Our teaching laboratories and clinic customers need a bench microscope for stained slides, used by many different hands each day.
We ask for an upright compound microscope with two eyepieces, a camera port and a built-in LED lamp.

1. Volume is 3,000 a year. Build cost: 450 euros at most.
2. Magnification from 40x to 1000x in four steps, changed with one hand. The last step works in oil.
3. Customers' own optics must fit: infinity objectives for a 180 mm tube lens, thread RMS 20.32 x 0.706, 45 mm from shoulder to specimen; eyepieces with a 30 mm barrel; camera adapters with a 38 mm spigot; 45 mm filters.
4. Slides are 76 x 26 x 1 mm. Knobs must bring any point of a centred 60 x 24 mm cover glass under the lens.
5. Focus must be settable to 2 microns by hand and must not drift. Lens and slide must part by 20 mm for loading. Coarse focusing takes 0.3 N m at most.
6. Students force controls against their stops: 1 N m on coarse focus and 0.1 N m on the small knobs may break nothing.
7. Eye spacing 55 to 75 mm; view 25 to 40 degrees above level; at least 4 dioptres either way on each eye. Light goes to the eyes alone, or to eyes and camera together.
8. One person carries it: 7.5 kg at most, with a grip that is not an adjusting part. It is stored in cupboards 400 mm deep with 450 mm clear height, and must not tip on a 10 degree slope.
9. Mains 100 to 240 V through a C14 inlet, to IEC 61010-1. Rooms are at 5 to 40 °C. It is wiped with 70% ethanol. 20 ml of water spilt on the stage must not reach mains parts.
10. We mill, turn, cement optics and assemble in house. Regular suppliers cover castings of all kinds, forgings, plastics and rubber, sheet metal, profiles, powder metal, gears, springs, plating, painting, glass and electronics.

**Design reasoning**

**What 1000x asks of the structure**

Two numbers rule this instrument: 2 microns of focus, and a field of about 0.2 mm at 1000x (a 20 mm eyepiece stop over a 100x lens). Anything between lens and slide that has play shows at once.

Either the head or the stage can move for focus. A moving head takes the user's eyes and the camera with it, and each extra 10 N on a 6.75 mm pinion adds 68 N mm to a coarse effort that is capped at 300. So the stage moves and the optics stay on one rigid stand.

The stage hangs about 110 mm in front of its guide. With 0.05 mm of play over a 75 mm dovetail, the slide would shift by 0.05 / 75 x 110 = 0.07 mm, which is 35 times the focus tolerance. I therefore buy crossed roller rails, size 3 x 75, and preload them with three set screws behind the left rail. The 450 euro limit does not stretch to such guides on all three axes. The two stage axes get milled dovetail and T-slot ways with 0.05 mm of play, hard anodised and greased, and spring plungers push them to one side. That costs some drag, an estimated 40 to 60 N mm at the knobs.

**Two microns from a fingertip**

The coarse pinion has 27 teeth of module 0.5, so a turn lifts the stage by 42.4 mm. The stroke is 25 mm: 24.2 down from focus and 0.8 up. For the fine drive I want about 0.2 mm a turn, a reduction of some 216. Two gear stages would need wheels of about 176 teeth, 88 mm across. Four stages of 12 to 46 teeth give (46/12)^4 = 216 and fit inside the 60 mm left coarse knob, because the clusters sit alternately on one pin and on the fine shaft. A fine turn is then 0.196 mm, and 2 microns are 3.7 degrees, or 1.4 mm at the knob's rim.

The left knob carries the gears round with it, so coarse turning passes through them. Forced with 1 N m against a stop, the first mesh sees 1000 / 11.5 = 87 N. On a tooth 3.2 mm wide that is about 87 / (3.2 x 0.5 x 0.3) = 180 MPa: steel, not plastic. The clusters are metal injection moulded, because a hob could not run out beside the larger wheel. The last pinion carries under 2 N and is acetal.

A wave washer of 35 N keeps the stage up. It clamps the knob's web between two faces at radii of about 12 and 13 mm, so with a friction of 0.2 it holds 35 x 0.2 x 25 = 175 N mm. Allowing 20 N for the stage, its weight asks for 20 x 6.75 = 135. Raising takes the sum, 310 N mm. A threaded ring sets the washer's load.

**Slide, turret and light**

Two coaxial knobs hang under the right of the stage. The upper drives the plate 50 mm front to back, the lower a carriage 76 mm across. The slide holder is 1 mm thick and low enough to pass under the oil lens.

Four objectives sit in a brass turret tilted by 20 degrees, so that those not in use lean back and leave the front free for hands. A plain pivot with 0.02 mm of play would move the image by a tenth of the field; two preloaded 688 ball bearings carry the turret instead. A 5 mm ball drops into V-grooves in a hardened ring. The noses of the 40x and 100x spring back 2 mm if they meet a slide.

The 450 mm of height lets me stand LED, collector, filter and condenser in line under the slide, with no mirror to align. The LED is driven with a constant current, up to 0.6 A, so the camera sees no flicker. Its heat goes through an aluminium sink into the steel bottom plate.

**Two eyes and a camera**

One mirror would tilt the beam but reverse the image. A 30-60-90 prism reflects twice and brings the beam out at 30 degrees above level, inside the range asked. Two such prisms ride on a carriage with 20 mm of travel: one sends everything to the eyes, the other shares the light with the upright port.

For eye spacing, sliding the tubes apart would change the light path. With 25 mm eyepieces a dioptre is 0.625 mm, so 10 mm of path would be 16 dioptres. Two housings folding about a common hinge, each with its eyepiece 39 mm from it, keep the path constant. Each eyepiece has its own ring on a three-start helix, 5 dioptres either way.

**Carrying, spills and mains**

A handle behind the column needs some 45 mm for fingers and grip, and would bring the depth to about 409 mm. I put an opening through the arched back instead. It is only about 64 mm wide, room for three fingers of a large hand, so the other hand goes under the base. The stand spreads into two legs, with rear feet 165 mm apart.

The stand is die-cast aluminium A380 with 3.2 mm walls, open at the back and below so that the cores can draw. Iron at the same walls would weigh 2.7 times as much, and any casting over 0.7 kg would then break the mass limit. Seats are cast with 0.5 mm of stock and milled.

A bought, metal-cased 5 V supply lies in the base, so mains voltage stays in the inlet, the switch, the supply and the wires between them. Stand, plate and supply are earthed. The hollow focus slide has a lid, and a bent steel roof leads what still runs down past the supply to a drain slot.

**Making and building it**

At 3,000 a year, dies pay for the stand, head, eyepiece housings and nosepiece body, and moulds for the knobs and back cover. Stage parts are lengths of extrusion, milled where they run or seat; this asks for constant sections with ways open at the ends. Most round metal parts are turned, and sheet parts are cut by laser. Rails, bearings, lenses, prisms, iris, LED, switch and supply are bought.

The order is: slide, rack and rails on the guide, then into the stand; bushes, pinion, gears and focus knobs; collector, switch and dimmer; the bottom plate, loaded with LED and supply, and the back cover; bracket and condenser carrier; nosepiece with its objectives, on two dowels; stage plates, drives and holder; condenser; and last the head and eyepieces.

**Against the brief**

- Cost: not costed; parts, labour and a share of the dies must be summed against the 450 euros before release. One roller guide instead of three, and stage parts from extrusions, serve it.
- Four steps, 40x to 1000x: met by focal lengths, 180 / 45 = 4 to 180 / 1.8 = 100, times 250 / 25 = 10 in the eyepiece. One hand turns the turret by its grip, with an estimated 170 / 42 = 4 N. The 100x is an oil lens of NA 1.25. Image quality is to be tested; the lens supplier must correct the aberrations.
- Customers' optics: met, with a 180 mm tube lens, RMS threads 45 mm above the specimen, bores of 30 and 38 mm and a 45.4 mm filter seat.
- Cover glass: met. The axis reaches 75 of the slide's 76 mm of length, and its full width of 26.
- 2 microns: 1.4 mm of rim; to be tested for creep. Parting: met, 24.2 mm.
- Drift: to be tested; the margin is 175 to 135. A hand leaning on the stage with more than about 6 N can make it sink. The spring called for under coarse effort must mend this too: it leaves 68 N mm to hold, and lifts the 6 N to about 16.
- Coarse effort: missed slightly, 310 N mm against 300, and a little more to start it. A looser ring would cure it at the cost of drift, so before release a constant-force spring, which the model still lacks and for which room has yet to be found, must carry 10 N of the stage: raising then takes 175 + 10 x 6.75 = 243 N mm.
- Forced stops: to be tested. The flats in the ABS hubs of the right coarse knob and the lower stage knob are the weak places: their tight 3 mm see up to about 55 MPa until the rest beds in. ABS yields at about 45, so the hubs must be changed to bear along all 8 mm of the flat from the start: 55 x 3 / 8 = 21 MPa.
- Eye spacing: met on paper, 55 to 75 mm, but with no margin; the slots for the hinge's stop pins must be lengthened by their tolerances. Angle: met, 30 degrees. Dioptres: met, 5. Light sharing: met. To turn the head backward, the eyepieces must first be spread, or they graze the arm.
- Mass: met, 6.4 kg. Grip: met, but narrow.
- Cupboard: met, at most 366 mm deep and 405 high with the eyepieces level, and about 371 and 422 with the binocular twisted to its stops.
- Tipping: to be tested. At 10 degrees a centre of gravity 200 mm up moves 35 mm; the line through the side feet is about 50 mm away.
- Mains range and inlet: met by the bought units. IEC 61010-1 and the temperature range: to be tested.
- Ethanol: to be tested, above all on pressed ABS hubs.
- Spill: to be tested. The stand sheds water but is not liquid-tight.

design.py (build123d, millimetres) builds the pieces and their assembly, and ends with product, the parts list, where each made piece names the folder of its shop programs. Its other words: bodies: what moves as one, the first standing still; joins: how the copies of a body hold; joints: a tree, each at 0 in the pose drawn; after: joints that move first; stops: copies that meet at the end of a range; couples: gears, screws, belts and cables; followers: pushed along until they touch; springs: their two ends; order: each copy with the way it comes from, and how far; show: about six seconds of the product at work; along: threaded on before the wire is fixed; pushed: stays until it is moved on; yearly: how many are made in a year; spec: the ratings, loads, sizes and flows of such a product; harnesses: wires and cables with their ends, holds and runs, cut to length. Part 1 of 4:

FILE: design.py
"""Upright trinocular LED compound microscope. x runs from front to back; the optical axis is z."""

from functools import cache
from math import acos, asin, atan2, cos, degrees, pi, radians, sin, tan
from typing import NamedTuple

from build123d import *


UP, DOWN, BACK, FRONT, LEFT, RIGHT = (0, 0, 1), (0, 0, -1), (1, 0, 0), (-1, 0, 0), (0, 1, 0), (0, -1, 0)
SIDES = (1, -1)
COARSE = {2: 0.4, 2.5: 0.45, 3: 0.5, 4: 0.7, 5: 0.8, 6: 1}  # ISO metric pitches
CLEAR = {2: 2.4, 2.5: 2.9, 3: 3.4, 4: 4.5, 5: 5.5}
MODULE, PRESSURE = 0.5, radians(20)  # all gears and racks
PLAY, PRESS, SOFT_PRESS, BREAK = 0.05, 0.04, 0.09, 0.3  # running fits, press fits in metal and in plastics, broken edges
FLANK = tan(radians(30))


# ---- Features that many pieces share
class Turned(NamedTuple):
    """Outside and inside as (diameter, z) from the bottom up; threads as (diameter, pitch, from, to)."""
    outside: list
    inside: list = []
    male: list = []
    female: list = []


class Drilled(NamedTuple):
    """A hole. With a pitch it is tapped; sink is the diameter of a 90 degree countersink."""
    at: tuple
    along: tuple
    d: float
    depth: float
    pitch: float = 0
    blind: bool = False
    sink: float = 0
    ream: bool = False


def steps(z, *lengths):
    """Corner points from (diameter, up to z) cylinders and (diameter, diameter, up to z) cones."""
    points = []
    for *d, end in lengths:
        points += [p for p in ((d[0], z), (d[-1], end)) if p not in points[-1:]]
        z = end
    return points


def polar(r, angle):
    return r * cos(radians(angle)), r * sin(radians(angle))


def both(half):
    """A closed outline from the half with a positive second coordinate."""
    return [*half, *((u, -v, *r) for u, v, *r in reversed(half))]


def outline(points):
    """A face through corners (u, v) or (u, v, radius)."""
    face = Face(Wire.make_polygon([p[:2] for p in points]))
    for u, v, *radius in points:
        if radius:
            face = face.fillet_2d(radius[0], [face.vertices().sort_by_distance((u, v, 0))[0]])
    return face if face.normal_at().Z > 0 else -face


def prism(points, axis, a, b):
    """An outline in the two other axes, extruded from a to b along "x", "y" or "z"."""
    plane = {"x": Plane.YZ.offset(a), "y": Plane.XZ.offset(-b), "z": Plane.XY.offset(a)}[axis]
    return Solid.extrude(plane * outline(points), plane.z_dir * (b - a))


def block(x0, x1, y0, y1, z0, z1):
    return Solid.make_box(abs(x1 - x0), abs(y1 - y0), abs(z1 - z0), Plane((min(x0, x1), min(y0, y1), min(z0, z1))))


def taper(plane, start, end, length):
    """A drafted body from one outline to another."""
    return Solid.make_loft([(p * outline(o)).outer_wire() for p, o in ((plane, start), (plane.offset(length), end))], True)


def rod(at, along, d, length, end_d=None):
    plane = Plane(at, z_dir=along)
    return Solid.make_cylinder(d / 2, length, plane) if end_d is None else Solid.make_cone(d / 2, end_d / 2, length, plane)


def slot_edge(a, b, width):
    return Edge.make_line(a, b).offset_2d(width / 2)


def slot(a, b, width, z0, z1):
    return Solid.extrude(Pos(0, 0, z0) * Face(slot_edge(a, b, width)), (0, 0, z1 - z0))


def rib(at, z0, z1, half, reach):
    """A drafted rib from a screw's place out to the wall."""
    r, angle = Vector(at).length, degrees(atan2(at[1], at[0]))
    ends = [both([(r - g, g, g / 2), (reach, g)]) for g in half]
    return taper(Plane.XY.offset(z0), *ends, z1 - z0).rotate(Axis.Z, angle)


def section(part):
    """The closed (diameter, z) section of a turned piece, with its edges broken."""
    inside = part.inside or [(0, part.outside[0][1]), (0, part.outside[-1][1])]
    ring = [Vector(d / 2, z) for d, z in part.outside + inside[::-1]]
    points = []
    for k, (a, p, b) in enumerate(zip(ring[-1:] + ring, ring, ring[1:] + ring[:1])):
        square = (p - a).normalized().cross((b - p).normalized()).Z > 0.99
        roomy = min((p - a).length, (b - p).length) > 2.5 * BREAK and p.X > (0 if k < len(part.outside) else 5.2)
        points += [p + (q - p).normalized() * BREAK for q in (a, b)] if square and roomy else [p]
    return [(round(2 * p.X, 3), round(p.Y, 3)) for p in points]


def spun(points):
    """A solid of revolution about z from a closed (diameter, z) section."""
    return Solid.revolve(Plane.XZ * outline([(d / 2, *rest) for d, *rest in points]), 360, Axis.Z)


def make_turned(part):
    with BuildPart() as piece:
        with BuildSketch(Plane.XZ):
            add(outline([(d / 2, z) for d, z in section(part)]))
        revolve(axis=Axis.Z)
    return piece.part


def cut(*tools):
    add(list(tools), mode=Mode.SUBTRACT)


def drill(holes):
    """Cuts holes in the piece that is being built; blind ones end in the drill's point."""
    tools = []
    for h in holes:
        core, deep = h.d - h.pitch, h.depth + 2 * h.pitch
        mouth = [(h.sink, -1), (h.sink, 0), (h.d, (h.sink - h.d) / 2)] if h.sink else [(h.d, -1)]
        end = [(core, h.depth), (core, deep)] * bool(h.pitch) + [(0, deep + 0.3 * core)] if h.blind else [(0, h.depth)]
        tools.append(Plane(h.at, z_dir=h.along).location * spun([(0, -1), *mouth, (h.d, h.depth), *end]))
    if tools:
        cut(*tools)


def passing(places, along, m, depth, sunk=False):
    """Clearance holes for M screws, countersunk for ISO 10642 if sunk."""
    return [Drilled(tuple(at), tuple(along), CLEAR[m], depth, sink=round(2.24 * m + 0.05, 1) * sunk) for at in places]


def tapped(holes, m, depth, blind=True):
    """The threads that the screws of these clearance holes go into."""
    return [Drilled(tuple(Vector(h.at) + Vector(h.along) * h.depth), h.along, m, depth, COARSE[m], blind) for h in holes]


def moved(holes, place):
    return [h._replace(at=tuple((place * Pos(h.at)).position), along=tuple(Vector(h.along).transform(Matrix(place.wrapped.Transformation()), is_direction=True))) for h in holes]


def seats(holes, deeper=0.0):
    """Where the screws or pins of these holes stand."""
    return [Plane(Vector(h.at) + Vector(h.along) * deeper, z_dir=-Vector(h.along)).location for h in holes]


def flute(count, d0, z0, d1, z1, width, depth=0.5):
    """Cuts grip flutes along a cone, between the axes."""
    a, b = (Vector(d / 2 + width / 2 - depth, 0, z) for d, z in ((d0, z0), (d1, z1)))
    cut(*(rod(a, b - a, width, (b - a).length).rotate(Axis.Z, (k + 0.5) * 360 / count) for k in range(count)))


def flatted(d, flat, z0, z1):
    """The seat for a shaft's end with one flat, toward +x; a thick one is drafted up to its last 3 mm."""
    grip = z1 - 3 if d > 4 else z0 + 0.3
    wider = 0.01 * (grip - z0)
    return spun([(0, z0), (d + 2 * wider, z0), (d, grip), (d, z1), (0, z1)]) - prism([(flat + wider, z0), (d, z0), (d, z1), (flat, z1), (flat, grip)], "y", -d, d)


def tick(a, b, depth=0.15):
    """An engraved V line from a to b, on a face that looks up."""
    way = Vector(b) - Vector(a)
    plane = Plane(a, x_dir=Vector(UP).cross(way), z_dir=way)
    return Solid.extrude(plane * outline([(0, -depth), (2 * depth, depth), (-2 * depth, depth)]), way)


def gear(teeth, shift=0.0, backlash=0.05):
    """An involute spur gear's face, with a tooth on +x."""
    pitch = MODULE * teeth / 2
    radii = pitch - (1.25 - shift) * MODULE, pitch, pitch + (1 + shift) * MODULE
    involute = lambda r: tan(a := acos(min(pitch * cos(PRESSURE) / r, 1))) - a
    half = [degrees((pi / 2 + 2 * shift * tan(PRESSURE) - backlash / MODULE) / teeth + involute(pitch) - involute(r)) for r in radii]
    edges = []
    for k in range(teeth):
        rise, fall = ([polar(r, k * 360 / teeth + way * h) for r, h in zip(radii, half)] for way in (-1, 1))
        edges += [Edge.make_three_point_arc(*rise), Edge.make_line(rise[2], fall[2]), Edge.make_three_point_arc(*fall[::-1]),
                  Edge.make_line(fall[0], polar(radii[0], (k + 1) * 360 / teeth - half[0]))]
    return Face(Wire(edges))


def toothed(teeth, z0, z1, **form):
    return Solid.extrude(Pos(0, 0, z0) * gear(teeth, **form), (0, 0, z1 - z0))


def rack_gaps(plane, first, last):
    """Tooth gaps along the plane's x, numbered from its origin on the pitch line; the teeth point along its z."""
    half = lambda z: pi * MODULE / 4 + 0.025 + z * tan(PRESSURE)
    low, high = -1.25 * MODULE, 1.2 * MODULE
    gap = prism([(-half(low), low), (half(low), low), (half(high), high), (-half(high), high)], "y", -8, 8)
    return [plane.location * Pos(k * pi * MODULE, 0, 0) * gap for k in range(first, last + 1)]


# ---- Stand
RIM, WALL, FLOOR, SHEET, ARM_TOP = 3, 3.2, 7, 2, 292  # FLOOR: top of the bottom plate
NOSE_X, COLUMN_X, COLUMN_TOP, RECESS_X, RECESS_WALL = -64, 104, 191, 121, 5.5
BACK_FOOT, BACK_CORNER, BACK_R, ARM_R, ROOF_END = 194, 170, 118, 40, 70
TRUNK = [(-70, RIM), (-70, 21.5), (-22, 47, 40), (61, 62, 5), (72, 86, 30), (86, 112, 10), (COLUMN_X, 122, 14),
         (COLUMN_X, COLUMN_TOP, 4), (150, COLUMN_TOP + 1), (150, RIM)]
ARCH = [(144, 17, -10), (140.5, 15, 50), (137, 13, 105), (133, 11, 155), (126, 9, 195), (115, 7, 221),
        (98, 6, 243), (76, 5, 260.5), (52, 4.5, 269.5), (25, 4.5, 272.5), (-10, 4.5, 274), (-45, 4.5, 275.5)]  # its front: x, edge radius, z
OPENING_Y, OPENING_Z = 34, (COLUMN_TOP + 0.7, 267)  # the carrying opening
SEAT_D, SEAT_Z, TRAY_Z = 67, 282, 277  # well for the head's round dovetail
DOVETAIL_D, DOVETAIL_Z, SEAT_FACE_D, LUG_R, LUG_ANGLES = 58, 283.5, 82, 27.5, (45, 135)  # it hooks under two lugs opposite the clamp screw
UNDERCUT_D = DOVETAIL_D + 2 * (DOVETAIL_Z - SEAT_Z) * FLANK
NOSE_SEAT = Plane((0, 0, 272.6), x_dir=(1, 0, -0.05), z_dir=(0.05, 0, 1))
NOSE_CUT, NOSE_CUTTER = (-55, 51), 20  # the nosepiece's seat is milled from the side
LAMP_PAD, LAMP_SEAT, LAMP_HOLE = 51.5, 45, 44.6
VENTS, VENT_SIZE = (39, 46, 53), (3, 46)
ROD_AT, ROD_WELL = (43, 16), 11.6  # the condenser's stop rod; fully lowered, its head dips into a hole beside the vents
FOCUS_X, FOCUS_Z, BUSH_D, BUSH_Y, BUSH_FACE_D = 95, 57, 18, 40, 54
PANEL = Plane((172, -72.8, 86), x_dir=(1, -0.23, 0), z_dir=(-0.23, -1, 0.185))
PANEL_WALL, PANEL_H, SWITCH_HOLE = 2.6, 62, both([(-9.6, 6.45, 1.25), (9.6, 6.45, 1.25)])
SWITCH, DIMMER = PANEL.location * Pos(-3, 13.5), PANEL.location * Pos(-0.5, -18.5)
COVER_GAP, COVER_WALL = 0.3, 2.5
LEDGES = ((FLOOR, 76, 83), (156, 44, 51))  # underside, inner edge, screw
FEET = [(x, s * y) for x, y in ((-47, 26), (178.5, 82.5)) for s in SIDES]
STOCK = 0.5  # on cast faces that are machined

BACK_WAY = Vector(RIM - ARM_TOP, 0, BACK_CORNER - BACK_FOOT).normalized()
back_x = lambda z, depth=0.0: BACK_FOOT + (BACK_CORNER - BACK_FOOT) * (z - RIM) / (ARM_TOP - RIM) + depth / BACK_WAY.X
COVER_HOLES = passing([(back_x(z + 3.5, COVER_GAP), s * y, z + 3.5) for z, _, y in LEDGES for s in SIDES], BACK_WAY, 3, COVER_WALL)
FOOT_HOLES = passing([(x, y, FLOOR - SHEET) for x, y in FEET], UP, 3, SHEET)
BASE_HOLES = passing([(x, s * y, FLOOR - SHEET) for x, y in ((-30, 26), (168, 80.5)) for s in SIDES], UP, 3, SHEET)
BOND_HOLE, BOND_RIB = Drilled((170, 71, 44), FRONT, 4, 8.5, COARSE[4], True), 8  # the stand's own earth; a serrated washer under the lug cuts through the paint
LAMP_HOLES = passing([(*polar(26.5, a), LAMP_SEAT - 2.5) for a in (0, 120, 240)], UP, 3, 2.5)
tray_t = lambda x: TRAY_Z - NOSE_SEAT.origin.Z + 0.05 * x
NOSE_HOLES = [Drilled((x, y, TRAY_Z), DOWN, CLEAR[3], tray_t(x)) for x, y in ((-25, 0), (6, 28.5), (6, -28.5))]
NOSE_PINS = [Drilled((-12, s * 25.5, TRAY_Z), DOWN, 3.02, tray_t(-12), ream=True) for s in SIDES]  # dowels put the nosepiece on the axis
GUIDE_BACK, GUIDE_PADS, GUIDE_PAD = 120, (100, 168), (26, 6)  # two milled pads carry the focus guide
GUIDE_HOLES = passing([(RECESS_X + RECESS_WALL, s * 10, z) for z in GUIDE_PADS for s in SIDES], FRONT, 4, RECESS_X + RECESS_WALL - GUIDE_BACK)
STOP_HOLE = Drilled((110, 0, COLUMN_TOP + 0.2), DOWN, 4, 9, COARSE[4])
CLAMP_HOLE = Drilled((0, -38.5, 287), LEFT, 4, 7, COARSE[4])
BUSH_HOLE = Drilled((FOCUS_X, -BUSH_Y, FOCUS_Z), LEFT, BUSH_D, 2 * BUSH_Y, ream=True)
STAND_HOLES = [STOP_HOLE, CLAMP_HOLE, BUSH_HOLE, Drilled((0, 0, TRAY_Z), DOWN, 24, 6), *(h._replace(depth=h.depth + 1.5) for h in NOSE_HOLES + NOSE_PINS),
               *GUIDE_HOLES, *tapped(LAMP_HOLES, 3, 4.3), *tapped(COVER_HOLES, 3, 6.5),
               *tapped(FOOT_HOLES[:2] + BASE_HOLES[:2], 3, 7.5), *tapped(FOOT_HOLES[2:] + BASE_HOLES[2:], 3, 8, False), BOND_HOLE,
               *moved([Drilled((0, 0, 0), DOWN, 7.2, PANEL_WALL)], DIMMER)]


def side_y(x, z):
    """Half width of base and column."""
    return 42 + 0.012 * x - 0.035 * z


def nose_y(x, z):
    """Half width of the base above its skirt, where it narrows to the front."""
    return side_y(x, z) + 0.048 * (x - 66)


def arch_y(x, z):
    """Half width of the arch, which flares from the arm down into two legs."""
    q = x - 0.8 * z
    return 42 + 0.018 * q + max(q + 170, 0) ** 2 / 2500


def wedge(half, x0, x1, z0, z1, less=0.0, lean=0.0):
    """All between two leaning sides; lean brings top and bottom closer toward the back."""
    ends = [[(s * (half(x, z) - less), z) for s, z in ((1, a), (1, b), (-1, b), (-1, a))] for x, a, b in ((x0, z0, z1), (x1, z0 + lean, z1 - lean))]
    return taper(Plane.YZ.offset(x0), *ends, x1 - x0)


def arch_stations(count=16):
    """Places at even steps along the arch's front, each with its inward direction and edge radius."""
    line = Edge.make_spline(ARCH)
    places = [(line @ (k / count), line % (k / count)) for k in range(count + 1)]
    return [(p.X, p.Z, *tuple(Vector(t.Z, -t.X).normalized())[:2], p.Y) for p, t in places]


@cache
def arch(less=0.0):
    """The arch, less a wall on its front and sides; it runs on past the back."""
    wires = []
    for x, z, dx, dz, radius in arch_stations():
        front, rear = ((u, arch_y(x + dx * u, z + dz * u) - less) for u in (less, 64))
        plane = Plane((x, 0, z), x_dir=(dx, 0, dz), z_dir=(-dz, 0, dx))
        wires.append((plane * outline(both([(*front, radius - less), rear]))).outer_wire())
    return Solid.make_loft(wires)


def before_back(depth=0.0, low=RIM):
    """All that lies in front of the stand's curved back, by that depth."""
    top = ARM_TOP - depth
    return prism([(-90, low), (back_x(low, depth), low), (back_x(top, depth), top, BACK_R - depth), (-90, top)], "y", -130, 130)


def plan(less=0.0):
    """The base's bowed front, with draft."""
    return rod((NOSE_X + 190, 0, -10), UP, 380 - 2 * less, 310, 368 - 2 * less)


def skirt(less=0.0):
    """The faceted flare along the foot of the base."""
    ends = [both([(RIM - less, side_y(x, RIM - less) - less), (z - less / 2, side_y(x, z - less / 2) - less), (z + 9 - less, side_y(x, z) - 8 - less)])
            for x, z in ((-40, 13), (66, 42))]
    ramp = prism(both([(-40, 33 - less), (-22 + less, 43 - less), (70, 50)]), "z", -5, 60)
    return taper(Plane.YZ.offset(-40), *([(y, z) for z, y in e] for e in ends), 106) & ramp


def base_room(less=WALL):
    """The hollow of the base, open below."""
    with BuildPart() as room:
        add(prism([(-70, -5), (-70, 21.5 - 1.13 * less), (-22, 47 - 1.08 * less, 37), (67, 63 - less), (67.3, 66), (RECESS_X + 3, 66), (RECESS_X + 3, -5)], "y", -60, 60))
        for limit in (wedge(side_y, -80, 170, -10, 80, less), wedge(nose_y, -80, 170, -10, 80, less), plan(less)):
            add(limit, mode=Mode.INTERSECT)
        add(skirt(less))
    return room.part


def recess_y(x, z):
    return side_y(60, z) - 3 - 0.012 * (x - 60)


def opening(less=0.0, end=140):
    """The carrying opening; it widens to the back."""
    ends = [[(s * (OPENING_Y - less + g), z, 5 - less) for s, z in ((1, low), (1, high), (-1, high), (-1, low))]
            for g, low, high in ((g, OPENING_Z[0] + less + 1.3 - g, OPENING_Z[1] - less + g) for g in (0, 0.012 * (end - 30)))]
    return taper(Plane.YZ.offset(30), *ends, end - 30)


def panel_recess(more=0.0):
    """The flat in the right leg for switch and dimmer."""
    ends = [both([(-35, half), (40, half)]) for half in (PANEL_H / 2 + 0.6 * more, PANEL_H / 2 + more + 2.4)]
    return taper(PANEL.offset(-more), *ends, 6 + more)


def base_openings():
    """The collector's room, its hole, the vents and the hole for the stop rod, which all narrow upward."""
    left = lambda x: ROD_AT[1] - ROD_WELL / 2 - 3 if abs(x - ROD_AT[0]) < 9 else VENT_SIZE[1] / 2
    vent = lambda x, g: [(x + a * (VENT_SIZE[0] / 2 + g), y, 1) for y, ways in ((left(x) + g, SIDES), (-VENT_SIZE[1] / 2 - g, SIDES[::-1])) for a in ways]
    return [rod((0, 0, 0), UP, 66, LAMP_SEAT, 63), rod((0, 0, 40), UP, LAMP_HOLE + 0.6, 14, LAMP_HOLE), rod((*ROD_AT, 51), UP, ROD_WELL + 0.6, 11, ROD_WELL),
            *(taper(Plane.XY.offset(51), vent(x, 0.4), vent(x, 0), 11) for x in VENTS)]


@cache
def stand_casting():
    with BuildPart() as trunk:
        add(prism(TRUNK, "y", -60, 60))
        for limit in (wedge(side_y, -80, 170, 0, 200), wedge(nose_y, -80, 170, 0, 200), plan()):
            add(limit, mode=Mode.INTERSECT)
        fillet([e for e in trunk.edges() if e.center().X < -55 and abs(e.tangent_at(0.5).Z) > 0.9], 6)
        flat = lambda e: e.bounding_box().size.Y > 2 * abs(e.center().Y) + 60 and e.center().X > -50
        fillet([e for e in trunk.edges() if e.bounding_box().min.Z > 20 and e.center().X < 149 and not flat(e) and abs(e.center().X - 66) > 1e-3], 2.5)
        add(skirt())
        above_pad = lambda d: rod((0, 0, LAMP_PAD + 0.5), (-0.015, 0, 1), d, 10)
        mound = (rod((0, 0, 33), UP, 92, 19, 61) & block(-50, 0, -33, 33, 0, 60)).solid()
        add(mound.fuse(Solid.extrude(mound.faces().sort_by(Axis.X)[-1], (10, 0, 0))) - above_pad(70))
        cut(above_pad(60.6))
    with BuildPart() as under:
        add(base_room())
        cut(taper(Plane.XY.offset(LAMP_SEAT), *(both([(-70, 45), (5 + g, 45), (33 + g, 14)]) for g in (0, 1.2)), 20))  # the collector's seat
        add(base_openings())
        for x, y, _ in (h.at for h in FOOT_HOLES[:2] + BASE_HOLES[:2]):
            ends = [[(x - g, y * (0.95 - g / 26)), (x + g, y * (0.95 - g / 26)), (x + g, y * 2), (x - g, y * 2)] for g in (3, 3.7)]
            cut(taper(Plane.XY.offset(FLOOR), *ends, 34))
        add(wedge(side_y, RECESS_X + 1, 165, 0, 66, WALL))
        add(wedge(side_y, RECESS_X + RECESS_WALL, 165, 60, COLUMN_TOP - 3, WALL, -1))
        add(wedge(recess_y, 50, RECESS_X, 62, 184, 0, 1))
        cut(block(80, RECESS_X + 2, -50, 50, 42, 72) - wedge(lambda x, z: 36.5 - 0.015 * (x + z), 70, 130, 30, 80))  # bosses for the bushes
    with BuildPart() as behind:
        add(arch(WALL))
        cut(prism([(-50, 287.5), (ROOF_END, 289), (ROOF_END, 350), (-50, 350)], "y", -60, 60), block(-50, 22, -60, 60, 260, 300), rod((0, 0, 260), UP, SEAT_D + 6, 40))
        cut(panel_recess(PANEL_WALL), prism([(0, 250), (72, 250), (72, OPENING_Z[1] + 2.8), (0, OPENING_Z[1] + 3.8)], "y", -60, 60))  # a bead over the opening
        for z, inner, _ in LEDGES:
            for s in SIDES:
                ends = [[(s * (inner - g), z - g * (z > FLOOR)), (s * 110, z - g * (z > FLOOR)), (s * 110, z + 6.2 + g), (s * (inner - g), z + 6.2 + g)] for g in (0.8, 0)]
                cut(taper(Plane.YZ.offset(130), *ends, 65) & before_back(COVER_GAP + COVER_WALL))
        x, y, z = BOND_HOLE.at
        cut(taper(Plane.YZ.offset(130), *([(y - g - 1, z - g), (110, z - g), (110, z + g), (y - g - 1, z + g)] for g in (BOND_RIB / 2 + 0.6, BOND_RIB / 2)), x - 130))
    with BuildPart() as stand:
        add(arch())
        add(before_back(), mode=Mode.INTERSECT)
        cut(block(-60, 0, -60, 60, 260, 300) - rod((0, 0, 250), UP, 2 * ARM_R, 60))
        add(NOSE_SEAT.location * prism(both([(-35, 32, 31), (54, 32)]), "z", -STOCK, 2.5))
        add(trunk.part)
        cut(behind.part, under.part)
        cut(opening(), panel_recess(), rod((0, 0, TRAY_Z), UP, SEAT_D - 1.6, 16, SEAT_D - 0.6))
        add([rib(polar(LUG_R + 4, a), TRAY_Z - 0.5, ARM_TOP, (4.3, 4), SEAT_D / 2 + 0.5) for a in LUG_ANGLES])
        add([block(GUIDE_BACK - STOCK, RECESS_X + 1, -GUIDE_PAD[0], GUIDE_PAD[0], z - GUIDE_PAD[1], z + GUIDE_PAD[1]) for z in GUIDE_PADS])
    return stand.part


def make_stand():
    with BuildPart() as stand:
        add(stand_casting())
        cut(rod((0, 0, ARM_TOP - STOCK), UP, SEAT_FACE_D, 2), rod((0, 0, SEAT_Z), UP, UNDERCUT_D, 6, UNDERCUT_D - 12 * FLANK))
        cut(NOSE_SEAT.location * Rot(90, 0, 0) * slot(*((x, -NOSE_CUTTER / 2) for x in NOSE_CUT), NOSE_CUTTER, -45, 45))
        cut(block(GUIDE_BACK - 1, GUIDE_BACK, -30, 30, GUIDE_PADS[0] - 10, GUIDE_PADS[1] + 10), *(rod((FOCUS_X, s * BUSH_Y, FOCUS_Z), (0, s, 0), BUSH_FACE_D, 5) for s in SIDES))
        cut(SWITCH * prism(SWITCH_HOLE, "z", -PANEL_WALL, 0))
        drill(STAND_HOLES)
    return stand.part


INLET_Z, INLET_HOLE, INLET_X, SILL = 56, (27.5, 31.7), 183, 200


def before_arch(depth):
    """All that lies in front of the arch's front face, moved back by that depth."""
    line = [Vector(x + depth * dx, -60, z + depth * dz) for x, z, dx, dz, _ in arch_stations()[6:15]]
    corners = [line[-1], Vector(0, -60, line[-1].Z), Vector(0, -60, line[0].Z), line[0]]
    return Solid.extrude(Face(Wire([Edge.make_spline(line), *(Edge.make_line(a, b) for a, b in zip(corners, corners[1:]))])), (0, 120, 0))


def make_back_cover():  # the liner of the carrying opening is one with the back
    with BuildPart() as cover:
        add(before_back(COVER_GAP) - before_back(COVER_GAP + COVER_WALL, 0))
        add(arch(WALL + 0.5), mode=Mode.INTERSECT)
        cut(block(-90, ROOF_END + 0.5, -60, 60, 250, 300), panel_recess(PANEL_WALL + 0.5))
        add(opening(0.4, 200) & before_back(COVER_GAP + 1))
        cut(opening(0.4 + COVER_WALL, 200), before_arch(1.5))
        add(opening(1.5, 200) & block(0, 200, -40, 40, 0, SILL) & (before_arch(4) - before_arch(1.5)))
        cut(block(170, 200, -17, 17, INLET_Z - 19, INLET_Z + 19), *(rod(Vector(h.at) - Vector(5, 0, 0), BACK, 3.8, 10) for h in COVER_HOLES))
    return cover.part


# ---- Bottom plate, lamp and electrics
FLANGE_Y, FLANGE_TOP = 28, 79
PLATE_EDGE = [(-55, 31, 5), (-15, 33), (60, 37.5), (149, 38.5, 3), (150, 74, 8), (164, 85, 8), (188, 91, 3), (188, FLANGE_Y + 2)]
SUPPLY_X, SUPPLY = 125, (62.5, 51, 28)
BOARD_AT, BOARD, BOARD_T, STANDOFF = (168, -53), (32, 42), 1.6, 7.5
BOARD_HOLES = [(12, 17), (-12, -17), (12, -17), (-12, 17)]
EARTH_AT, SINK_TOP, SINK_L = (168, 48), 26, 44
SUPPLY_HOLES = passing([(SUPPLY_X + s * 19.5, 0, FLOOR - SHEET) for s in SIDES], UP, 3, SHEET)
SINK_HOLES = passing([(s * 16, 0, FLOOR - SHEET) for s in SIDES], UP, 3, SHEET)
LED_HOLES = passing([(0, s * 8.5, SINK_TOP + 1.6) for s in SIDES], DOWN, 2, 1.6)
STANDOFFS = [(BOARD_AT[0] + x, BOARD_AT[1] + y) for x, y in BOARD_HOLES]
PLATE_HOLES = [*((*h.at[:2], h.d) for h in FOOT_HOLES + BASE_HOLES + SUPPLY_HOLES + SINK_HOLES), *((*p, 4.2) for p in STANDOFFS), (*EARTH_AT, 4)]
PLATE_VENTS, PLATE_VENT = (-36, 34, 42, 50, 76), (36, 3)  # the last drains what the drip shield sheds
SHIELD_FOOT, SHIELD_X, SHIELD_Z, SHIELD_Y, SHIELD_T, SHIELD_ROOF, SHIELD_SLOPE = 81, 92, 37, 28, 1, 38, 6
SHIELD_HOLES = passing([(SHIELD_FOOT + 4, s * 22, FLOOR + SHIELD_T) for s in SIDES], DOWN, 3, SHIELD_T)
SHIELD_THREADS = tapped(SHIELD_HOLES, 3, SHEET, False)
SINK_SECTION = [(y, z) for z, y, *_ in both([(FLOOR, 27), (FLOOR + 3, 27), (FLOOR + 3, 3.5), *((z + g, y) for z in (14, 18) for g, y in ((0, 3.5), (0, 15), (1.6, 15), (1.6, 3.5))),
                                             (SINK_TOP - 4, 3.5), (SINK_TOP - 4, 15), (SINK_TOP, 15)])]
SINK_DRILLING = [*tapped(SINK_HOLES, 3, 5.5), *tapped(LED_HOLES, 2, 4, False)]


def bottom_face(end=INLET_X - 2 * SHEET):
    """The plate, with the tongue for the inlet's flange running flat to end."""
    with BuildSketch() as face:
        add(outline(both([*PLATE_EDGE, (INLET_X - 5, FLANGE_Y + 2), (INLET_X - 5, FLANGE_Y), (end, FLANGE_Y)])))
        for x, y, d in PLATE_HOLES:
            with Locations((x, y)):
                Circle(d / 2, mode=Mode.SUBTRACT)
        with Locations(*((x, 0) for x in PLATE_VENTS)):
            SlotOverall(*PLATE_VENT, rotation=90, mode=Mode.SUBTRACT)
    return face.face()


def make_bottom_plate():
    with BuildPart() as plate:
        extrude(Pos(0, 0, FLOOR - SHEET) * bottom_face(), amount=SHEET, dir=UP)
        start, inner = INLET_X - 2 * SHEET - 1, INLET_X - SHEET
        add(prism([(start, FLOOR - SHEET), (INLET_X, FLOOR - SHEET, 2 * SHEET), (INLET_X, FLANGE_TOP), (inner, FLANGE_TOP), (inner, FLOOR, SHEET), (start, FLOOR)], "y", -FLANGE_Y, FLANGE_Y))
        with BuildSketch(Plane.YZ.offset(INLET_X)):
            with Locations((0, INLET_Z)):
                Rectangle(*INLET_HOLE)
        extrude(amount=-SHEET, mode=Mode.SUBTRACT)
        drill(SHIELD_THREADS)
    return plate.part


def make_prismatic(points, axis, a, b, holes=()):
    with BuildPart() as piece:
        add(prism(points, axis, a, b))
        drill(holes)
    return piece.part


def make_drip_shield():
    """A roof over the mains supply: what runs down the focus slide is led forward, to the drain."""
    t, corner, slope = SHIELD_T, Vector(SHIELD_X, SHIELD_Z), Vector(polar(1, SHIELD_SLOPE))
    under, over = (corner + Vector(polar(g, 90 + SHIELD_SLOPE)) + slope * SHIELD_ROOF for g in (0, t))
    ridge = over - slope * (over.X - SHIELD_X + t) / slope.X
    return make_prismatic([(SHIELD_FOOT, FLOOR), (SHIELD_X, FLOOR, 2 * t), (SHIELD_X, SHIELD_Z, t), (under.X, under.Y), (over.X, over.Y), (ridge.X, ridge.Y, 2 * t),
                           (SHIELD_X - t, FLOOR + t, t), (SHIELD_FOOT, FLOOR + t)], "y", -SHIELD_Y, SHIELD_Y, SHIELD_HOLES)


def make_heat_sink():
    return make_prismatic(SINK_SECTION, "x", -SINK_L / 2, SINK_L / 2, SINK_DRILLING)


def make_driver_board():
    with BuildPart() as board:
        with BuildSketch():
            Rectangle(*BOARD)
            with Locations(*BOARD_HOLES):
                Circle(1.6, mode=Mode.SUBTRACT)
        extrude(amount=BOARD_T)
    return board.part


# ---- Collector; the cap's top is the seat of a 45 mm filter
CAP_Z, CAP_H, CAP_EARS = LAMP_PAD + 1.1, 23.5, (75, 255)
COLLECTOR = Turned(steps(0, (61, 2.5), (44.4, 16), (42.6, 17.5), (44, 27)), steps(0, (34, 14), (38.1, 27)), [(44, 1, 17.5, 27)])
COLLECTOR_Z, COLLECTOR_LENS_Z = LAMP_SEAT - 2.5, 14
COLLECTOR_HOLES = moved(LAMP_HOLES, Pos(0, 0, -COLLECTOR_Z))
CAP_THREAD = (44, 1, 9, COLLECTOR_Z + 27 - CAP_Z)


def make_filter_cap():
    with BuildPart() as cap:
        top = CAP_THREAD[3]
        add(spun([(59.5, 0), (58, 1.5), (54.5, CAP_H - 3), (51, CAP_H), (46, CAP_H), (45.4, CAP_H - 2), (38, CAP_H - 2), (37.6, top), (44, top), (44, CAP_THREAD[2]),
                  (48, CAP_THREAD[2]), (48.8, top + 0.5), (51, top + 0.5), (53.6, 0)]))
        for angle in CAP_EARS:  # finger notches
            cut(prism([(-12, CAP_H - 2), (12, CAP_H - 2), (15, CAP_H + 1), (-15, CAP_H + 1)], "y", 0, 30).rotate(Axis.Z, angle))
    return cap.part


# ---- Knobs: z runs from the open rim to the closed end
class Knob(NamedTuple):
    """Outside (diameter, z) from the rim up; hub (outside, bore, flat, from, to); flutes (count, width, from, to)."""
    outside: list
    hub: tuple
    flutes: tuple
    top: float = 2.5
    hole: float = 0


KNOB_WALL = 2.2


def knob_body(knob):
    (d0, _), (d1, high) = knob.outside[0], knob.outside[-1]
    across, bore, flat, z0, z1 = knob.hub
    count, width, f0, f1 = knob.flutes
    d_at = lambda z: next(a + (b - a) * (z - u) / (v - u) for (a, u), (b, v) in zip(knob.outside, knob.outside[1:]) if u <= z <= v and v > u)
    with BuildPart() as body:
        add(spun([(0, 0), *knob.outside[:-1], (d1, high, 0.8), (0, high)]))
        flute(count, d_at(f0), f0, d_at(f0) + (d_at(f1) - d_at(f0)) * (f1 + 1 - f0) / (f1 - f0), f1 + 1, width)
        room = high - knob.top
        cut(rod((0, 0, 0), UP, min(d_at(f0) + 0.04 * f0, d0) - 2 * KNOB_WALL - 0.4, room, d_at(room) - 2 * KNOB_WALL - 0.4))
        if across:
            add(rod((0, 0, z0), UP, across, room - z0, across + 0.04 * (room - z0)))
            cut(flatted(bore, flat, z0, z1))
            if z1 < room - 1:
                cut(rod((0, 0, z1), UP, 1.9 * flat, room - z1, 1.9 * flat - 0.3))
        if knob.hole:
            cut(rod((0, 0, z0), UP, knob.hole, high - z0))
    return body.part


FINE_D, FINE_FLAT, FINE_END = 3, 1.1, 2.8  # the fine shaft's ends are knurled
RIGHT_COARSE = Knob([(50, 0), (49, 10.5)], (17, 12 - PLAY - SOFT_PRESS, 4.2, 0, 8), (36, 2.6, 1, 10.5), hole=FINE_D + 0.2)
RIGHT_FINE = Knob([(46.5, 0), (40.5, 9.5)], (7, FINE_END - PRESS, FINE_FLAT, 0, 6.7), (30, 2.6, 0.8, 9.5), 2.8)
LEFT_FINE = Knob([(45, 0), (44.6, 4), (41, 21)], (6.5, FINE_END - PRESS, FINE_FLAT, -2.2, 4.5), (30, 2.6, 5, 21))
LEFT_COARSE = Knob([(60, 0), (58.8, 23.4)], (0, 0, 0, 0, 0), (40, 2.8, 3, 23.4), 3, 22.2)
CONDENSER_KNOB = Knob([(24, 0), (23, 20)], (10, 6, 2.3, 0, 17.5), (20, 2.2, 2, 20), hole=CLEAR[3])
X_KNOB = Knob([(25.5, 0), (25.4, 1.3), (23.4, 4), (22.2, 19)], (8.5, 5 - PRESS, 2.1, -4.5, 3.5), (14, 2.6, 5, 19), hole=CLEAR[2.5])
DIMPLES, FINE_TICKS, DISC_ANGLES, DISC_R, DISC_SEAT = 6, 50, (80, 180, 280), 22.5, 4.2


def make_right_fine_knob():
    with BuildPart() as knob:
        add(knob_body(RIGHT_FINE))
        with BuildSketch(Plane.XY.offset(RIGHT_FINE.outside[-1][1])):
            with PolarLocations(0, DIMPLES, start_angle=-8):
                add(outline([(2.5, 0, 1.5), (18, -6.5, 4.2), (18, 6.5, 4.2)]))
        extrude(amount=-0.7, mode=Mode.SUBTRACT)
    return knob.part


def make_left_fine_knob():
    with BuildPart() as knob:
        add(knob_body(LEFT_FINE))
        (d0, _), (d1, z1) = LEFT_FINE.outside[:2]
        flute(FINE_TICKS, d0, 1, d1, z1 + 0.9, 0.6, 0.25)  # a tick every 4 microns
    return knob.part


def make_left_coarse_knob():
    with BuildPart() as knob:
        add(knob_body(LEFT_COARSE))
        for angle in DISC_ANGLES:  # bosses for the gear disc
            add(rod((*polar(DISC_R, angle), DISC_SEAT), UP, 5, 16.5, 5.5))
            add(block(DISC_R, 28, -0.8, 0.8, DISC_SEAT + 13.5, 21).rotate(Axis.Z, angle))
            cut(rod((*polar(DISC_R, angle), DISC_SEAT), UP, 1.8, 7.5, 1.65))
        cut(rod((GEAR_CENTRES, 0, LEFT_COARSE.outside[-1][1] - LEFT_COARSE.top), UP, 3.05, 2))  # bears the gear pin's inner end
    return knob.part


Y_KNOB = [(26.8, 0), (25.4, 20, 1), (19, 20), (18.6, 26), (0, 26), (0, 17.5), (21, 17.5), (21.8, 0)]
Y_KNOB_BORE = (10 + PLAY, 4.45, 17.5, 26)  # its flat drives; the screw only keeps it from sliding down
Y_KNOB_HOLE = Drilled((9.4, 0, 23), FRONT, 3, 5.2, COARSE[3])
DIMMER_KNOB = [(0, 16.6), (10.4, 16.6), (11, 17), (14.6, 17, 1), (17.6, 0), (13.4, 0), (13, 4.5), (6.3, 4.5), (6.1, 14.5), (0, 14.5)]
DIMMER_HOLE = Drilled((-8.1, 0, 8.5), BACK, 2.5, 5.5, COARSE[2.5])


def make_y_knob(holes=(Y_KNOB_HOLE,)):
    with BuildPart() as knob:
        add(spun(Y_KNOB))
        cut(flatted(*Y_KNOB_BORE))
        flute(16, 26.8, 1, 25.3, 21, 2.6)
        drill(holes)
    return knob.part


def make_dimmer_knob(holes=(DIMMER_HOLE,)):
    with BuildPart() as knob:
        add(spun(DIMMER_KNOB))
        flute(20, 17.4, 1, 14.4, 18, 1.2, 0.35)
        drill(holes)
    return knob.part


# ---- Focus. Four stages of 12 to 46 in the left coarse knob give 0.2 mm a fine turn, a coarse turn 42 mm
FOCUS_TEETH, SMALL, LARGE, SHIFT, GEAR_W, GEAR_STEP = 27, 12, 46, 0.3, 3.2, 3.5
FOCUS_R, GEAR_CENTRES, FOCUS_RANGE = MODULE * FOCUS_TEETH / 2, MODULE * (SMALL + LARGE) / 2, (-24.2, 0.8)
# Along the focus axis, z of the turned pieces is the distance from the middle.
RIGHT_KNOB_Y, TENSION_Y, WEB_Y, GEARS_Y, DISC_Y, DISC_T, LEFT_FINE_Y = 41.6, 43, 48.1, 53.3, 67.3, 3, 73
RIGHT_FINE_Y = RIGHT_KNOB_Y + RIGHT_COARSE.outside[-1][1] + 0.5
BUSH_BORE = steps(8.1, (12.4, 20), (12, RIGHT_KNOB_Y - 0.1))
RIGHT_BUSH = Turned(steps(8.1, (17.6, 33), (BUSH_D + PRESS, BUSH_Y), (22, RIGHT_KNOB_Y - 0.1)), BUSH_BORE)
LEFT_BUSH = Turned(steps(8.1, (17.6, 33), (BUSH_D + PRESS, BUSH_Y), (22, WEB_Y + 3), (25.6, GEARS_Y - 0.3)),
                   steps(8.1, (12.4, 28), (12, GEARS_Y - 0.3)), [(22, 1, BUSH_Y, WEB_Y - 0.6)])
KEY_FLAT, KEY_T = (10, BUSH_Y - 1, WEB_Y + 0.2), 1  # a steel washer on this flat takes the knob's rub, so that wave washer and tension ring stand still
PINION_SHAFT = Turned(steps(-RIGHT_KNOB_Y - 8, (12 - PLAY, -8), (2 * (FOCUS_R + MODULE), 8), (12 - PLAY, GEARS_Y), (9, GEARS_Y + GEAR_W)), steps(-RIGHT_KNOB_Y - 8, (5.5, GEARS_Y + GEAR_W)))
PINION_FLATS = [(RIGHT_COARSE.hub[2], -RIGHT_KNOB_Y - 8, -RIGHT_KNOB_Y), (3.8, GEARS_Y, GEARS_Y + GEAR_W)]
FINE_ENDS = -RIGHT_FINE_Y - RIGHT_FINE.hub[4], LEFT_FINE_Y + LEFT_FINE.hub[4]
INPUT_Y = GEARS_Y + 3 * GEAR_STEP - 0.1
FINE_FLATS = [(FINE_FLAT, FINE_ENDS[0], -RIGHT_FINE_Y), (FINE_FLAT, INPUT_Y, FINE_ENDS[1])]
TENSION_RING = [(56, 0), (55.7, 3.5), (22, 3.5), (22, 0)]
DISC_D, DISC_HOLES = 54, [Drilled((x, 0, DISC_T), DOWN, d, DISC_T, ream=True) for x, d in ((0, FINE_D + PLAY), (GEAR_CENTRES, 2.98))]
SLIDE_X, SLIDE_Y, TONGUE_X, SLIDE_Z, SLIDE_STEP = 70, 26, FOCUS_X - FOCUS_R + MODULE - 6, (40, 163), FOCUS_Z + 8.8 - FOCUS_RANGE[0]
RACK_SINK = 1.25  # the racks' screws lie below the teeth


def dovetail(x0, x1, half, play=0.0):
    """The flank from the neck at x0 to the wide end at x1."""
    return [(x0, half + play), (x1, half + play + (x1 - x0) * FLANK)]


# The slide runs on two pairs of crossed roller rails, size 3 x 75. Three set screws behind the left rail preload both
RAIL_X, RAIL_Y, RAIL_W, RAIL_L, RAIL_PITCH, RAIL_HOLE, RAIL_SINK, ROLLER = (105.5, 113.5), (7, 25), 8.3, 75, 25, 3.5, 3.1, 3
RAIL_H, RAIL_PLACES = RAIL_X[1] - RAIL_X[0], (-RAIL_PITCH, 0, RAIL_PITCH)
MOVING_Z = SLIDE_Z[1] - RAIL_L / 2
FIXED_Z = MOVING_Z - 12
FIXED_RAIL_THREADS = [Drilled((RAIL_X[1], RAIL_Y[1] - RAIL_HOLE, z), FRONT, 4, RAIL_H - RAIL_SINK, COARSE[4]) for z in RAIL_PLACES]
MOVING_RAIL_HOLES = passing([(RAIL_X[1] - RAIL_SINK, s * (RAIL_Y[0] + RAIL_HOLE), MOVING_Z + z) for z in RAIL_PLACES for s in SIDES], FRONT, 3, RAIL_H - RAIL_SINK)
GUIDE_X, GUIDE_Y, GUIDE_Z, GUIDE_SINK, RELIEF = 106, 30, (FIXED_Z - RAIL_L / 2, 176), 4.2, 0.5
FIXED_RAIL_HOLES = passing([(GUIDE_BACK - GUIDE_SINK, s * (RAIL_Y[1] - RAIL_HOLE), FIXED_Z + z) for z in RAIL_PLACES for s in SIDES], FRONT, 4, GUIDE_BACK - GUIDE_SINK - RAIL_X[1])
PRELOAD_HOLES = [Drilled((sum(RAIL_X) / 2, GUIDE_Y, FIXED_Z + z), RIGHT, 3, GUIDE_Y - RAIL_Y[1], COARSE[3]) for z in RAIL_PLACES]
GUIDE_DRILLING = [*FIXED_RAIL_HOLES, *PRELOAD_HOLES, *tapped(GUIDE_HOLES, 4, GUIDE_BACK - RAIL_X[1] - RELIEF, False)]
guide_side = lambda flange: [(RAIL_X[1] + RELIEF, RAIL_Y[1] - RAIL_W), (RAIL_X[1], RAIL_Y[1] - RAIL_W), (RAIL_X[1], flange), (GUIDE_X, flange), (GUIDE_X, GUIDE_Y), (GUIDE_BACK, GUIDE_Y)]
GUIDE_SECTION = [*guide_side(RAIL_Y[1] + 0.3), *((x, -y) for x, y in reversed(guide_side(RAIL_Y[1])))]
SLIDE_SECTION = both([(SLIDE_X, SLIDE_Y), (RAIL_X[0] - RELIEF, SLIDE_Y), (RAIL_X[0] - RELIEF, RAIL_Y[0] + RAIL_W), (RAIL_X[0], RAIL_Y[0] + RAIL_W), (RAIL_X[0], RAIL_Y[0]), (RAIL_X[1] - RELIEF, RAIL_Y[0])])
SLIDE_CAP, CAP_T = both([(79.5, 25, 2), (102, 25, 2)]), 1  # keeps spills out of the hollow slide
SLIDE_VOID = both([(TONGUE_X, 21, 3), (98, 21, 3)])


class Rack(NamedTuple):
    """x along it from a tooth gap, z = 0 on the pitch line; gaps are counted from x = 0."""
    ends: tuple
    width: float
    back: float
    gaps: tuple
    screws: tuple
    m: int

    def holes(self):
        return [Drilled((x, 0, MODULE), DOWN, CLEAR[self.m], MODULE + self.back, sink=round(2.24 * self.m + 2 * RACK_SINK, 1)) for x in self.screws]


def make_rack(rack):
    with BuildPart() as bar:
        add(block(*rack.ends, -rack.width / 2, rack.width / 2, -rack.back, MODULE))
        drill(rack.holes())
        cut(*rack_gaps(Plane.XY, *rack.gaps))
    return bar.part


FOCUS_RACK = Rack((-13.5, 35), 12, FOCUS_X - FOCUS_R - TONGUE_X, (-2, 17), (-8, 29.5), 3)
FOCUS_RACK_AT = Plane((FOCUS_X - FOCUS_R, 0, FOCUS_Z), x_dir=UP, z_dir=BACK).location
STAGE_Z = 164.5  # underside of the fixed plate
BRACKET_X, BRACKET_Y, BRACKET_Z = 51, 26, 101  # bracket and carrier are plain lengths of profile
BRACKET_HOLES = [Drilled((BRACKET_X + 7, s * 20, z), BACK, CLEAR[4], SLIDE_X - BRACKET_X - 7) for z in (108, 143) for s in SIDES]
SLIDE_HOLES = [*tapped(BRACKET_HOLES, 4, 9.5), *tapped(moved(FOCUS_RACK.holes(), FOCUS_RACK_AT), 3, 6.5), *tapped(MOVING_RAIL_HOLES, 3, RAIL_X[0] - SLIDE_VOID[1][0], False)]


def make_focus_guide():
    with BuildPart() as guide:
        add(prism(GUIDE_SECTION, "z", *GUIDE_Z))
        cut(*(rod(h.at, BACK, COUNTERBORE, GUIDE_SINK) for h in FIXED_RAIL_HOLES))
        drill(GUIDE_DRILLING)
    return guide.part


def make_rail(fixed):
    (x0, x1), middle, reach = RAIL_X, sum(RAIL_X) / 2, ROLLER / 2 ** 0.5
    back, face = (RAIL_Y[1], RAIL_Y[1] - RAIL_W) if fixed else (RAIL_Y[0], RAIL_Y[0] + RAIL_W)
    tip, hole = sum(RAIL_Y) / 2 + reach + 0.01 * fixed, back + RAIL_HOLE * (-1 if fixed else 1)
    half = tip - face if fixed else reach
    foot = [(middle + half, face), (middle + half, tip - half), (middle, tip), (middle - half, tip - half), (middle - half, face)]
    with BuildPart() as rail:
        add(prism([(x0, back), (x1, back), (x1, face), *foot[::1 + fixed], (x0, face)], "z", -RAIL_L / 2, RAIL_L / 2))
        for z in RAIL_PLACES:
            cut(rod((x0, hole, z), BACK, 4 if fixed else 3.3, RAIL_H), rod((x0 if fixed else x1 - RAIL_SINK, hole, z), BACK, 6, RAIL_SINK))
    return rail.part


def make_focus_slide():
    with BuildPart() as slide:
        with BuildSketch(Plane.XY.offset(SLIDE_Z[0])):
            add(outline(SLIDE_SECTION))
            add(outline(SLIDE_VOID), mode=Mode.SUBTRACT)
        extrude(amount=SLIDE_Z[1] - SLIDE_Z[0])
        cut(block(TONGUE_X, 120, -30, 30, 0, SLIDE_STEP))
        drill(SLIDE_HOLES)
    return slide.part


def make_shaft(part, flats=(), teeth=None, holes=()):
    """A turned shaft with flats (height, from, to) and teeth (count, from, to)."""
    with BuildPart() as shaft:
        add(make_turned(part))
        for flat, z0, z1 in flats:
            cut(block(flat, 20, -20, 20, z0, z1))
        if teeth:
            count, z0, z1 = teeth
            cut(rod((0, 0, z0), UP, 30, z1 - z0) - toothed(count, z0, z1))
        drill(holes)
    return shaft.part


FINE_SHAFT = Turned(steps(FINE_ENDS[0], (FINE_END, -RIGHT_FINE_Y), (FINE_D, LEFT_FINE_Y + LEFT_FINE.hub[3]), (FINE_END, FINE_ENDS[1])))


def make_main_wheel():
    with BuildPart() as wheel:
        add(toothed(LARGE, 0, GEAR_W, shift=-SHIFT, backlash=0.08))
        cut(flatted(9 + 2 * PLAY, PINION_FLATS[1][0] + PLAY, 0, GEAR_W))  # the flat drives; retaining compound fills the play
    return wheel.part


def make_cluster_gear():
    with BuildPart() as cluster:
        add(toothed(SMALL, 0, GEAR_STEP + 0.1, shift=SHIFT, backlash=0.08).rotate(Axis.Z, 180 / SMALL))
        add(toothed(LARGE, GEAR_STEP + 0.1, GEAR_STEP + 0.1 + GEAR_W, shift=-SHIFT, backlash=0.08))
        Hole(FINE_D / 2 + 0.06)
    return cluster.part


def make_input_pinion():
    with BuildPart() as pinion:
        add(toothed(SMALL, 0, DISC_Y - INPUT_Y, shift=SHIFT, backlash=0.08).rotate(Axis.Z, 180 / SMALL))
        cut(flatted(FINE_D - SOFT_PRESS, FINE_FLAT, 0, DISC_Y - INPUT_Y))
    return pinion.part


def disc_face():
    with BuildSketch() as face:
        Circle(DISC_D / 2)
        with Locations(*(polar(DISC_R, a) for a in DISC_ANGLES)):
            Circle(1.25, mode=Mode.SUBTRACT)
    return face.face()


def make_gear_disc():
    with BuildPart() as disc:
        extrude(disc_face(), amount=DISC_T, dir=UP)
        drill(DISC_HOLES)
    return disc.part


def key_face():
    with BuildSketch() as face:
        Circle(15)
        add(Circle(11.2, mode=Mode.PRIVATE) - Pos(KEY_FLAT[0] + 5.2, 0) * Rectangle(10, 30, mode=Mode.PRIVATE), mode=Mode.SUBTRACT)
    return face.face()


def make_keyed_washer():
    with BuildPart() as washer:
        extrude(key_face(), amount=KEY_T, dir=UP)
    return washer.part


def make_tension_ring():
    with BuildPart() as ring:
        add(spun(TENSION_RING))
        flute(40, TENSION_RING[0][0], -1, TENSION_RING[1][0], 4.5, 2.8)
        flute(8, TENSION_RING[0][0], -1, TENSION_RING[1][0], 4.5, 4, 2)  # notches for the hook spanner that sets it
    return ring.part


# ---- Knurled screws
KNURLED_HEAD = Turned(steps(0, (10, 9)))
HEAD_HOLE, LOCK_HOLE = Drilled((0, 0, 0), UP, 4, 5, COARSE[4], True), Drilled((0, 0, 0), UP, 4, 4, COARSE[4])
LOCK_NUT = Turned(steps(0, (10, 4)))

THUMBSCREW = Turned(steps(-6, (3, -0.9), (2.3, 0), (5.5, 2), (7, 7.5)), male=[(3, 0.5, -6, -0.9)])
KNURL = {10: 16, 7: 12}
KNURL_SIZE = (2, 0.3)  # width and depth


def make_knurled(part, holes=()):
    with BuildPart() as piece:
        add(make_turned(part))
        (d, z0), (_, z1) = part.outside[-2:]
        flute(KNURL[d], d, z0, d, z1, *KNURL_SIZE)
        drill(holes)
    return piece.part


# ---- Condenser and its carrier
LIFT_TEETH, LIFT_X, LIFT_Z, LIFT_NECK, LIFT_FLOOR, LIFT_RANGE = 16, 63.5, 121, 10, 56.3, (-12, 0.8)
LIFT_R, RING_Z, RING_R, RING_BORE, CONDENSER_D = MODULE * LIFT_TEETH / 2, (153.5, 162.5), 28.5, 46.5, 45
CARRIER_X, CARRIER_Y, CARRIER_Z, CARRIER_BACK, CARRIER_CHAMFER = 36, 24, 104, 56, 3
LIFT_RACK = Rack((-8.6, 21.2), 8, LIFT_X - LIFT_R - CARRIER_BACK, (-5, 13), (-4.5, 17), 2)
LIFT_RACK_AT = Plane((LIFT_X - LIFT_R, 0, LIFT_Z), x_dir=UP, z_dir=BACK).location
RACK_CHANNEL = 60.5, 4.5
BRACKET_SECTION = both([RACK_CHANNEL, (LIFT_FLOOR, RACK_CHANNEL[1]), dovetail(BRACKET_X, LIFT_FLOOR, LIFT_NECK, PLAY)[1], (BRACKET_X + 0.5, LIFT_NECK + PLAY + 0.5 * FLANK),
                        (BRACKET_X, LIFT_NECK + PLAY + 0.5 * FLANK), (BRACKET_X, BRACKET_Y),
                        (54.5, BRACKET_Y), (55.3, BRACKET_Y - 0.8), (56.1, BRACKET_Y), (SLIDE_X, BRACKET_Y)])
CARRIER_TIP = dovetail(BRACKET_X, CARRIER_BACK - 0.5, LIFT_NECK)[1]
CARRIER_SECTION = both([(CARRIER_X, CARRIER_Y, 3), (BRACKET_X - PLAY, CARRIER_Y), (BRACKET_X - PLAY, LIFT_NECK - PLAY * FLANK), CARRIER_TIP, (CARRIER_BACK, CARRIER_TIP[1])])
LIMIT_HOLE = Drilled((CARRIER_X, -19.5, 132), BACK, 4, BRACKET_X - PLAY - CARRIER_X, COARSE[4])
LIMIT_SLOT, LIMIT_DEPTH, COUNTERBORE = [(LIMIT_HOLE.at[1], LIMIT_HOLE.at[2] + z) for z in (LIFT_RANGE[0] + 0.1, LIFT_RANGE[1] + 0.7)] + [4.2], 3, 8
ROD_TOP = STAGE_Z - LIFT_RANGE[1]  # the upper stop's rod
ROD_LOCK = Drilled((ROD_AT[0], CARRIER_Y, CARRIER_Z + 5), RIGHT, 3, CARRIER_Y - ROD_AT[1] - 1, COARSE[3])
RING_HOLES = passing([(43, y, RING_Z[1]) for y in (-16, 2)], DOWN, 3, RING_Z[1] - RING_Z[0], True)
RING_CLAMPS = [Drilled((*polar(RING_R, a), 158), (*polar(-1, a), 0), 3, RING_R - RING_BORE / 2, COARSE[3]) for a in (180, 65, -65)]  # they centre and hold the condenser
RING_DRILLING = [*RING_HOLES, *RING_CLAMPS, Drilled((*ROD_AT, RING_Z[1]), DOWN, CLEAR[4], 9)]
CARRIER_HOLES = [LIMIT_HOLE, ROD_LOCK, *tapped(RING_HOLES, 3, 8), *tapped(moved(LIFT_RACK.holes(), LIFT_RACK_AT), 2, 6),
                 Drilled((*ROD_AT, RING_Z[0]), DOWN, CLEAR[4], RING_Z[0] - CARRIER_Z - 10), Drilled((*ROD_AT, CARRIER_Z), UP, 4, 10, COARSE[4])]
STAGE_T = 6
STAGE_HOLES = passing([(62, s * 19, STAGE_Z + STAGE_T) for s in SIDES], DOWN, 5, STAGE_T, True)
LIFT_BORES = [Drilled((LIFT_X, -BRACKET_Y, LIFT_Z), LEFT, 9.5, 32, blind=True, sink=11.6, ream=True), Drilled((LIFT_X, -BRACKET_Y, LIFT_Z), LEFT, 6, 2 * BRACKET_Y, ream=True)]
BRACKET_DRILLING = [*BRACKET_HOLES, *tapped(STAGE_HOLES, 5, 11.5), *LIFT_BORES]
LIFT_KNOB_Y = BRACKET_Y + 0.6
# The journals leave room for the bracket's hard coat.
LIFT_PINION = Turned(steps(-BRACKET_Y, (11.2, 0.2 - BRACKET_Y), (11.2, 9.4, 1.1 - BRACKET_Y), (9.4, -14), (6.5, -4.5), (2 * (LIFT_R + MODULE), 4.5), (5.9, LIFT_KNOB_Y + 17.3)))
LIFT_FLAT = (2.25, LIFT_KNOB_Y - 0.1, LIFT_KNOB_Y + 17.3)
LIFT_END = Drilled((0, 0, LIFT_FLAT[2]), DOWN, 3, 6.5, COARSE[3], True)
CONDENSER_Z, IRIS_Z, SLIDER_Z, SLIDER, IRIS_ANGLE, IRIS_RANGE = 129, 15.5, 9.5, (58, 35.8, 4.4), 140, 70
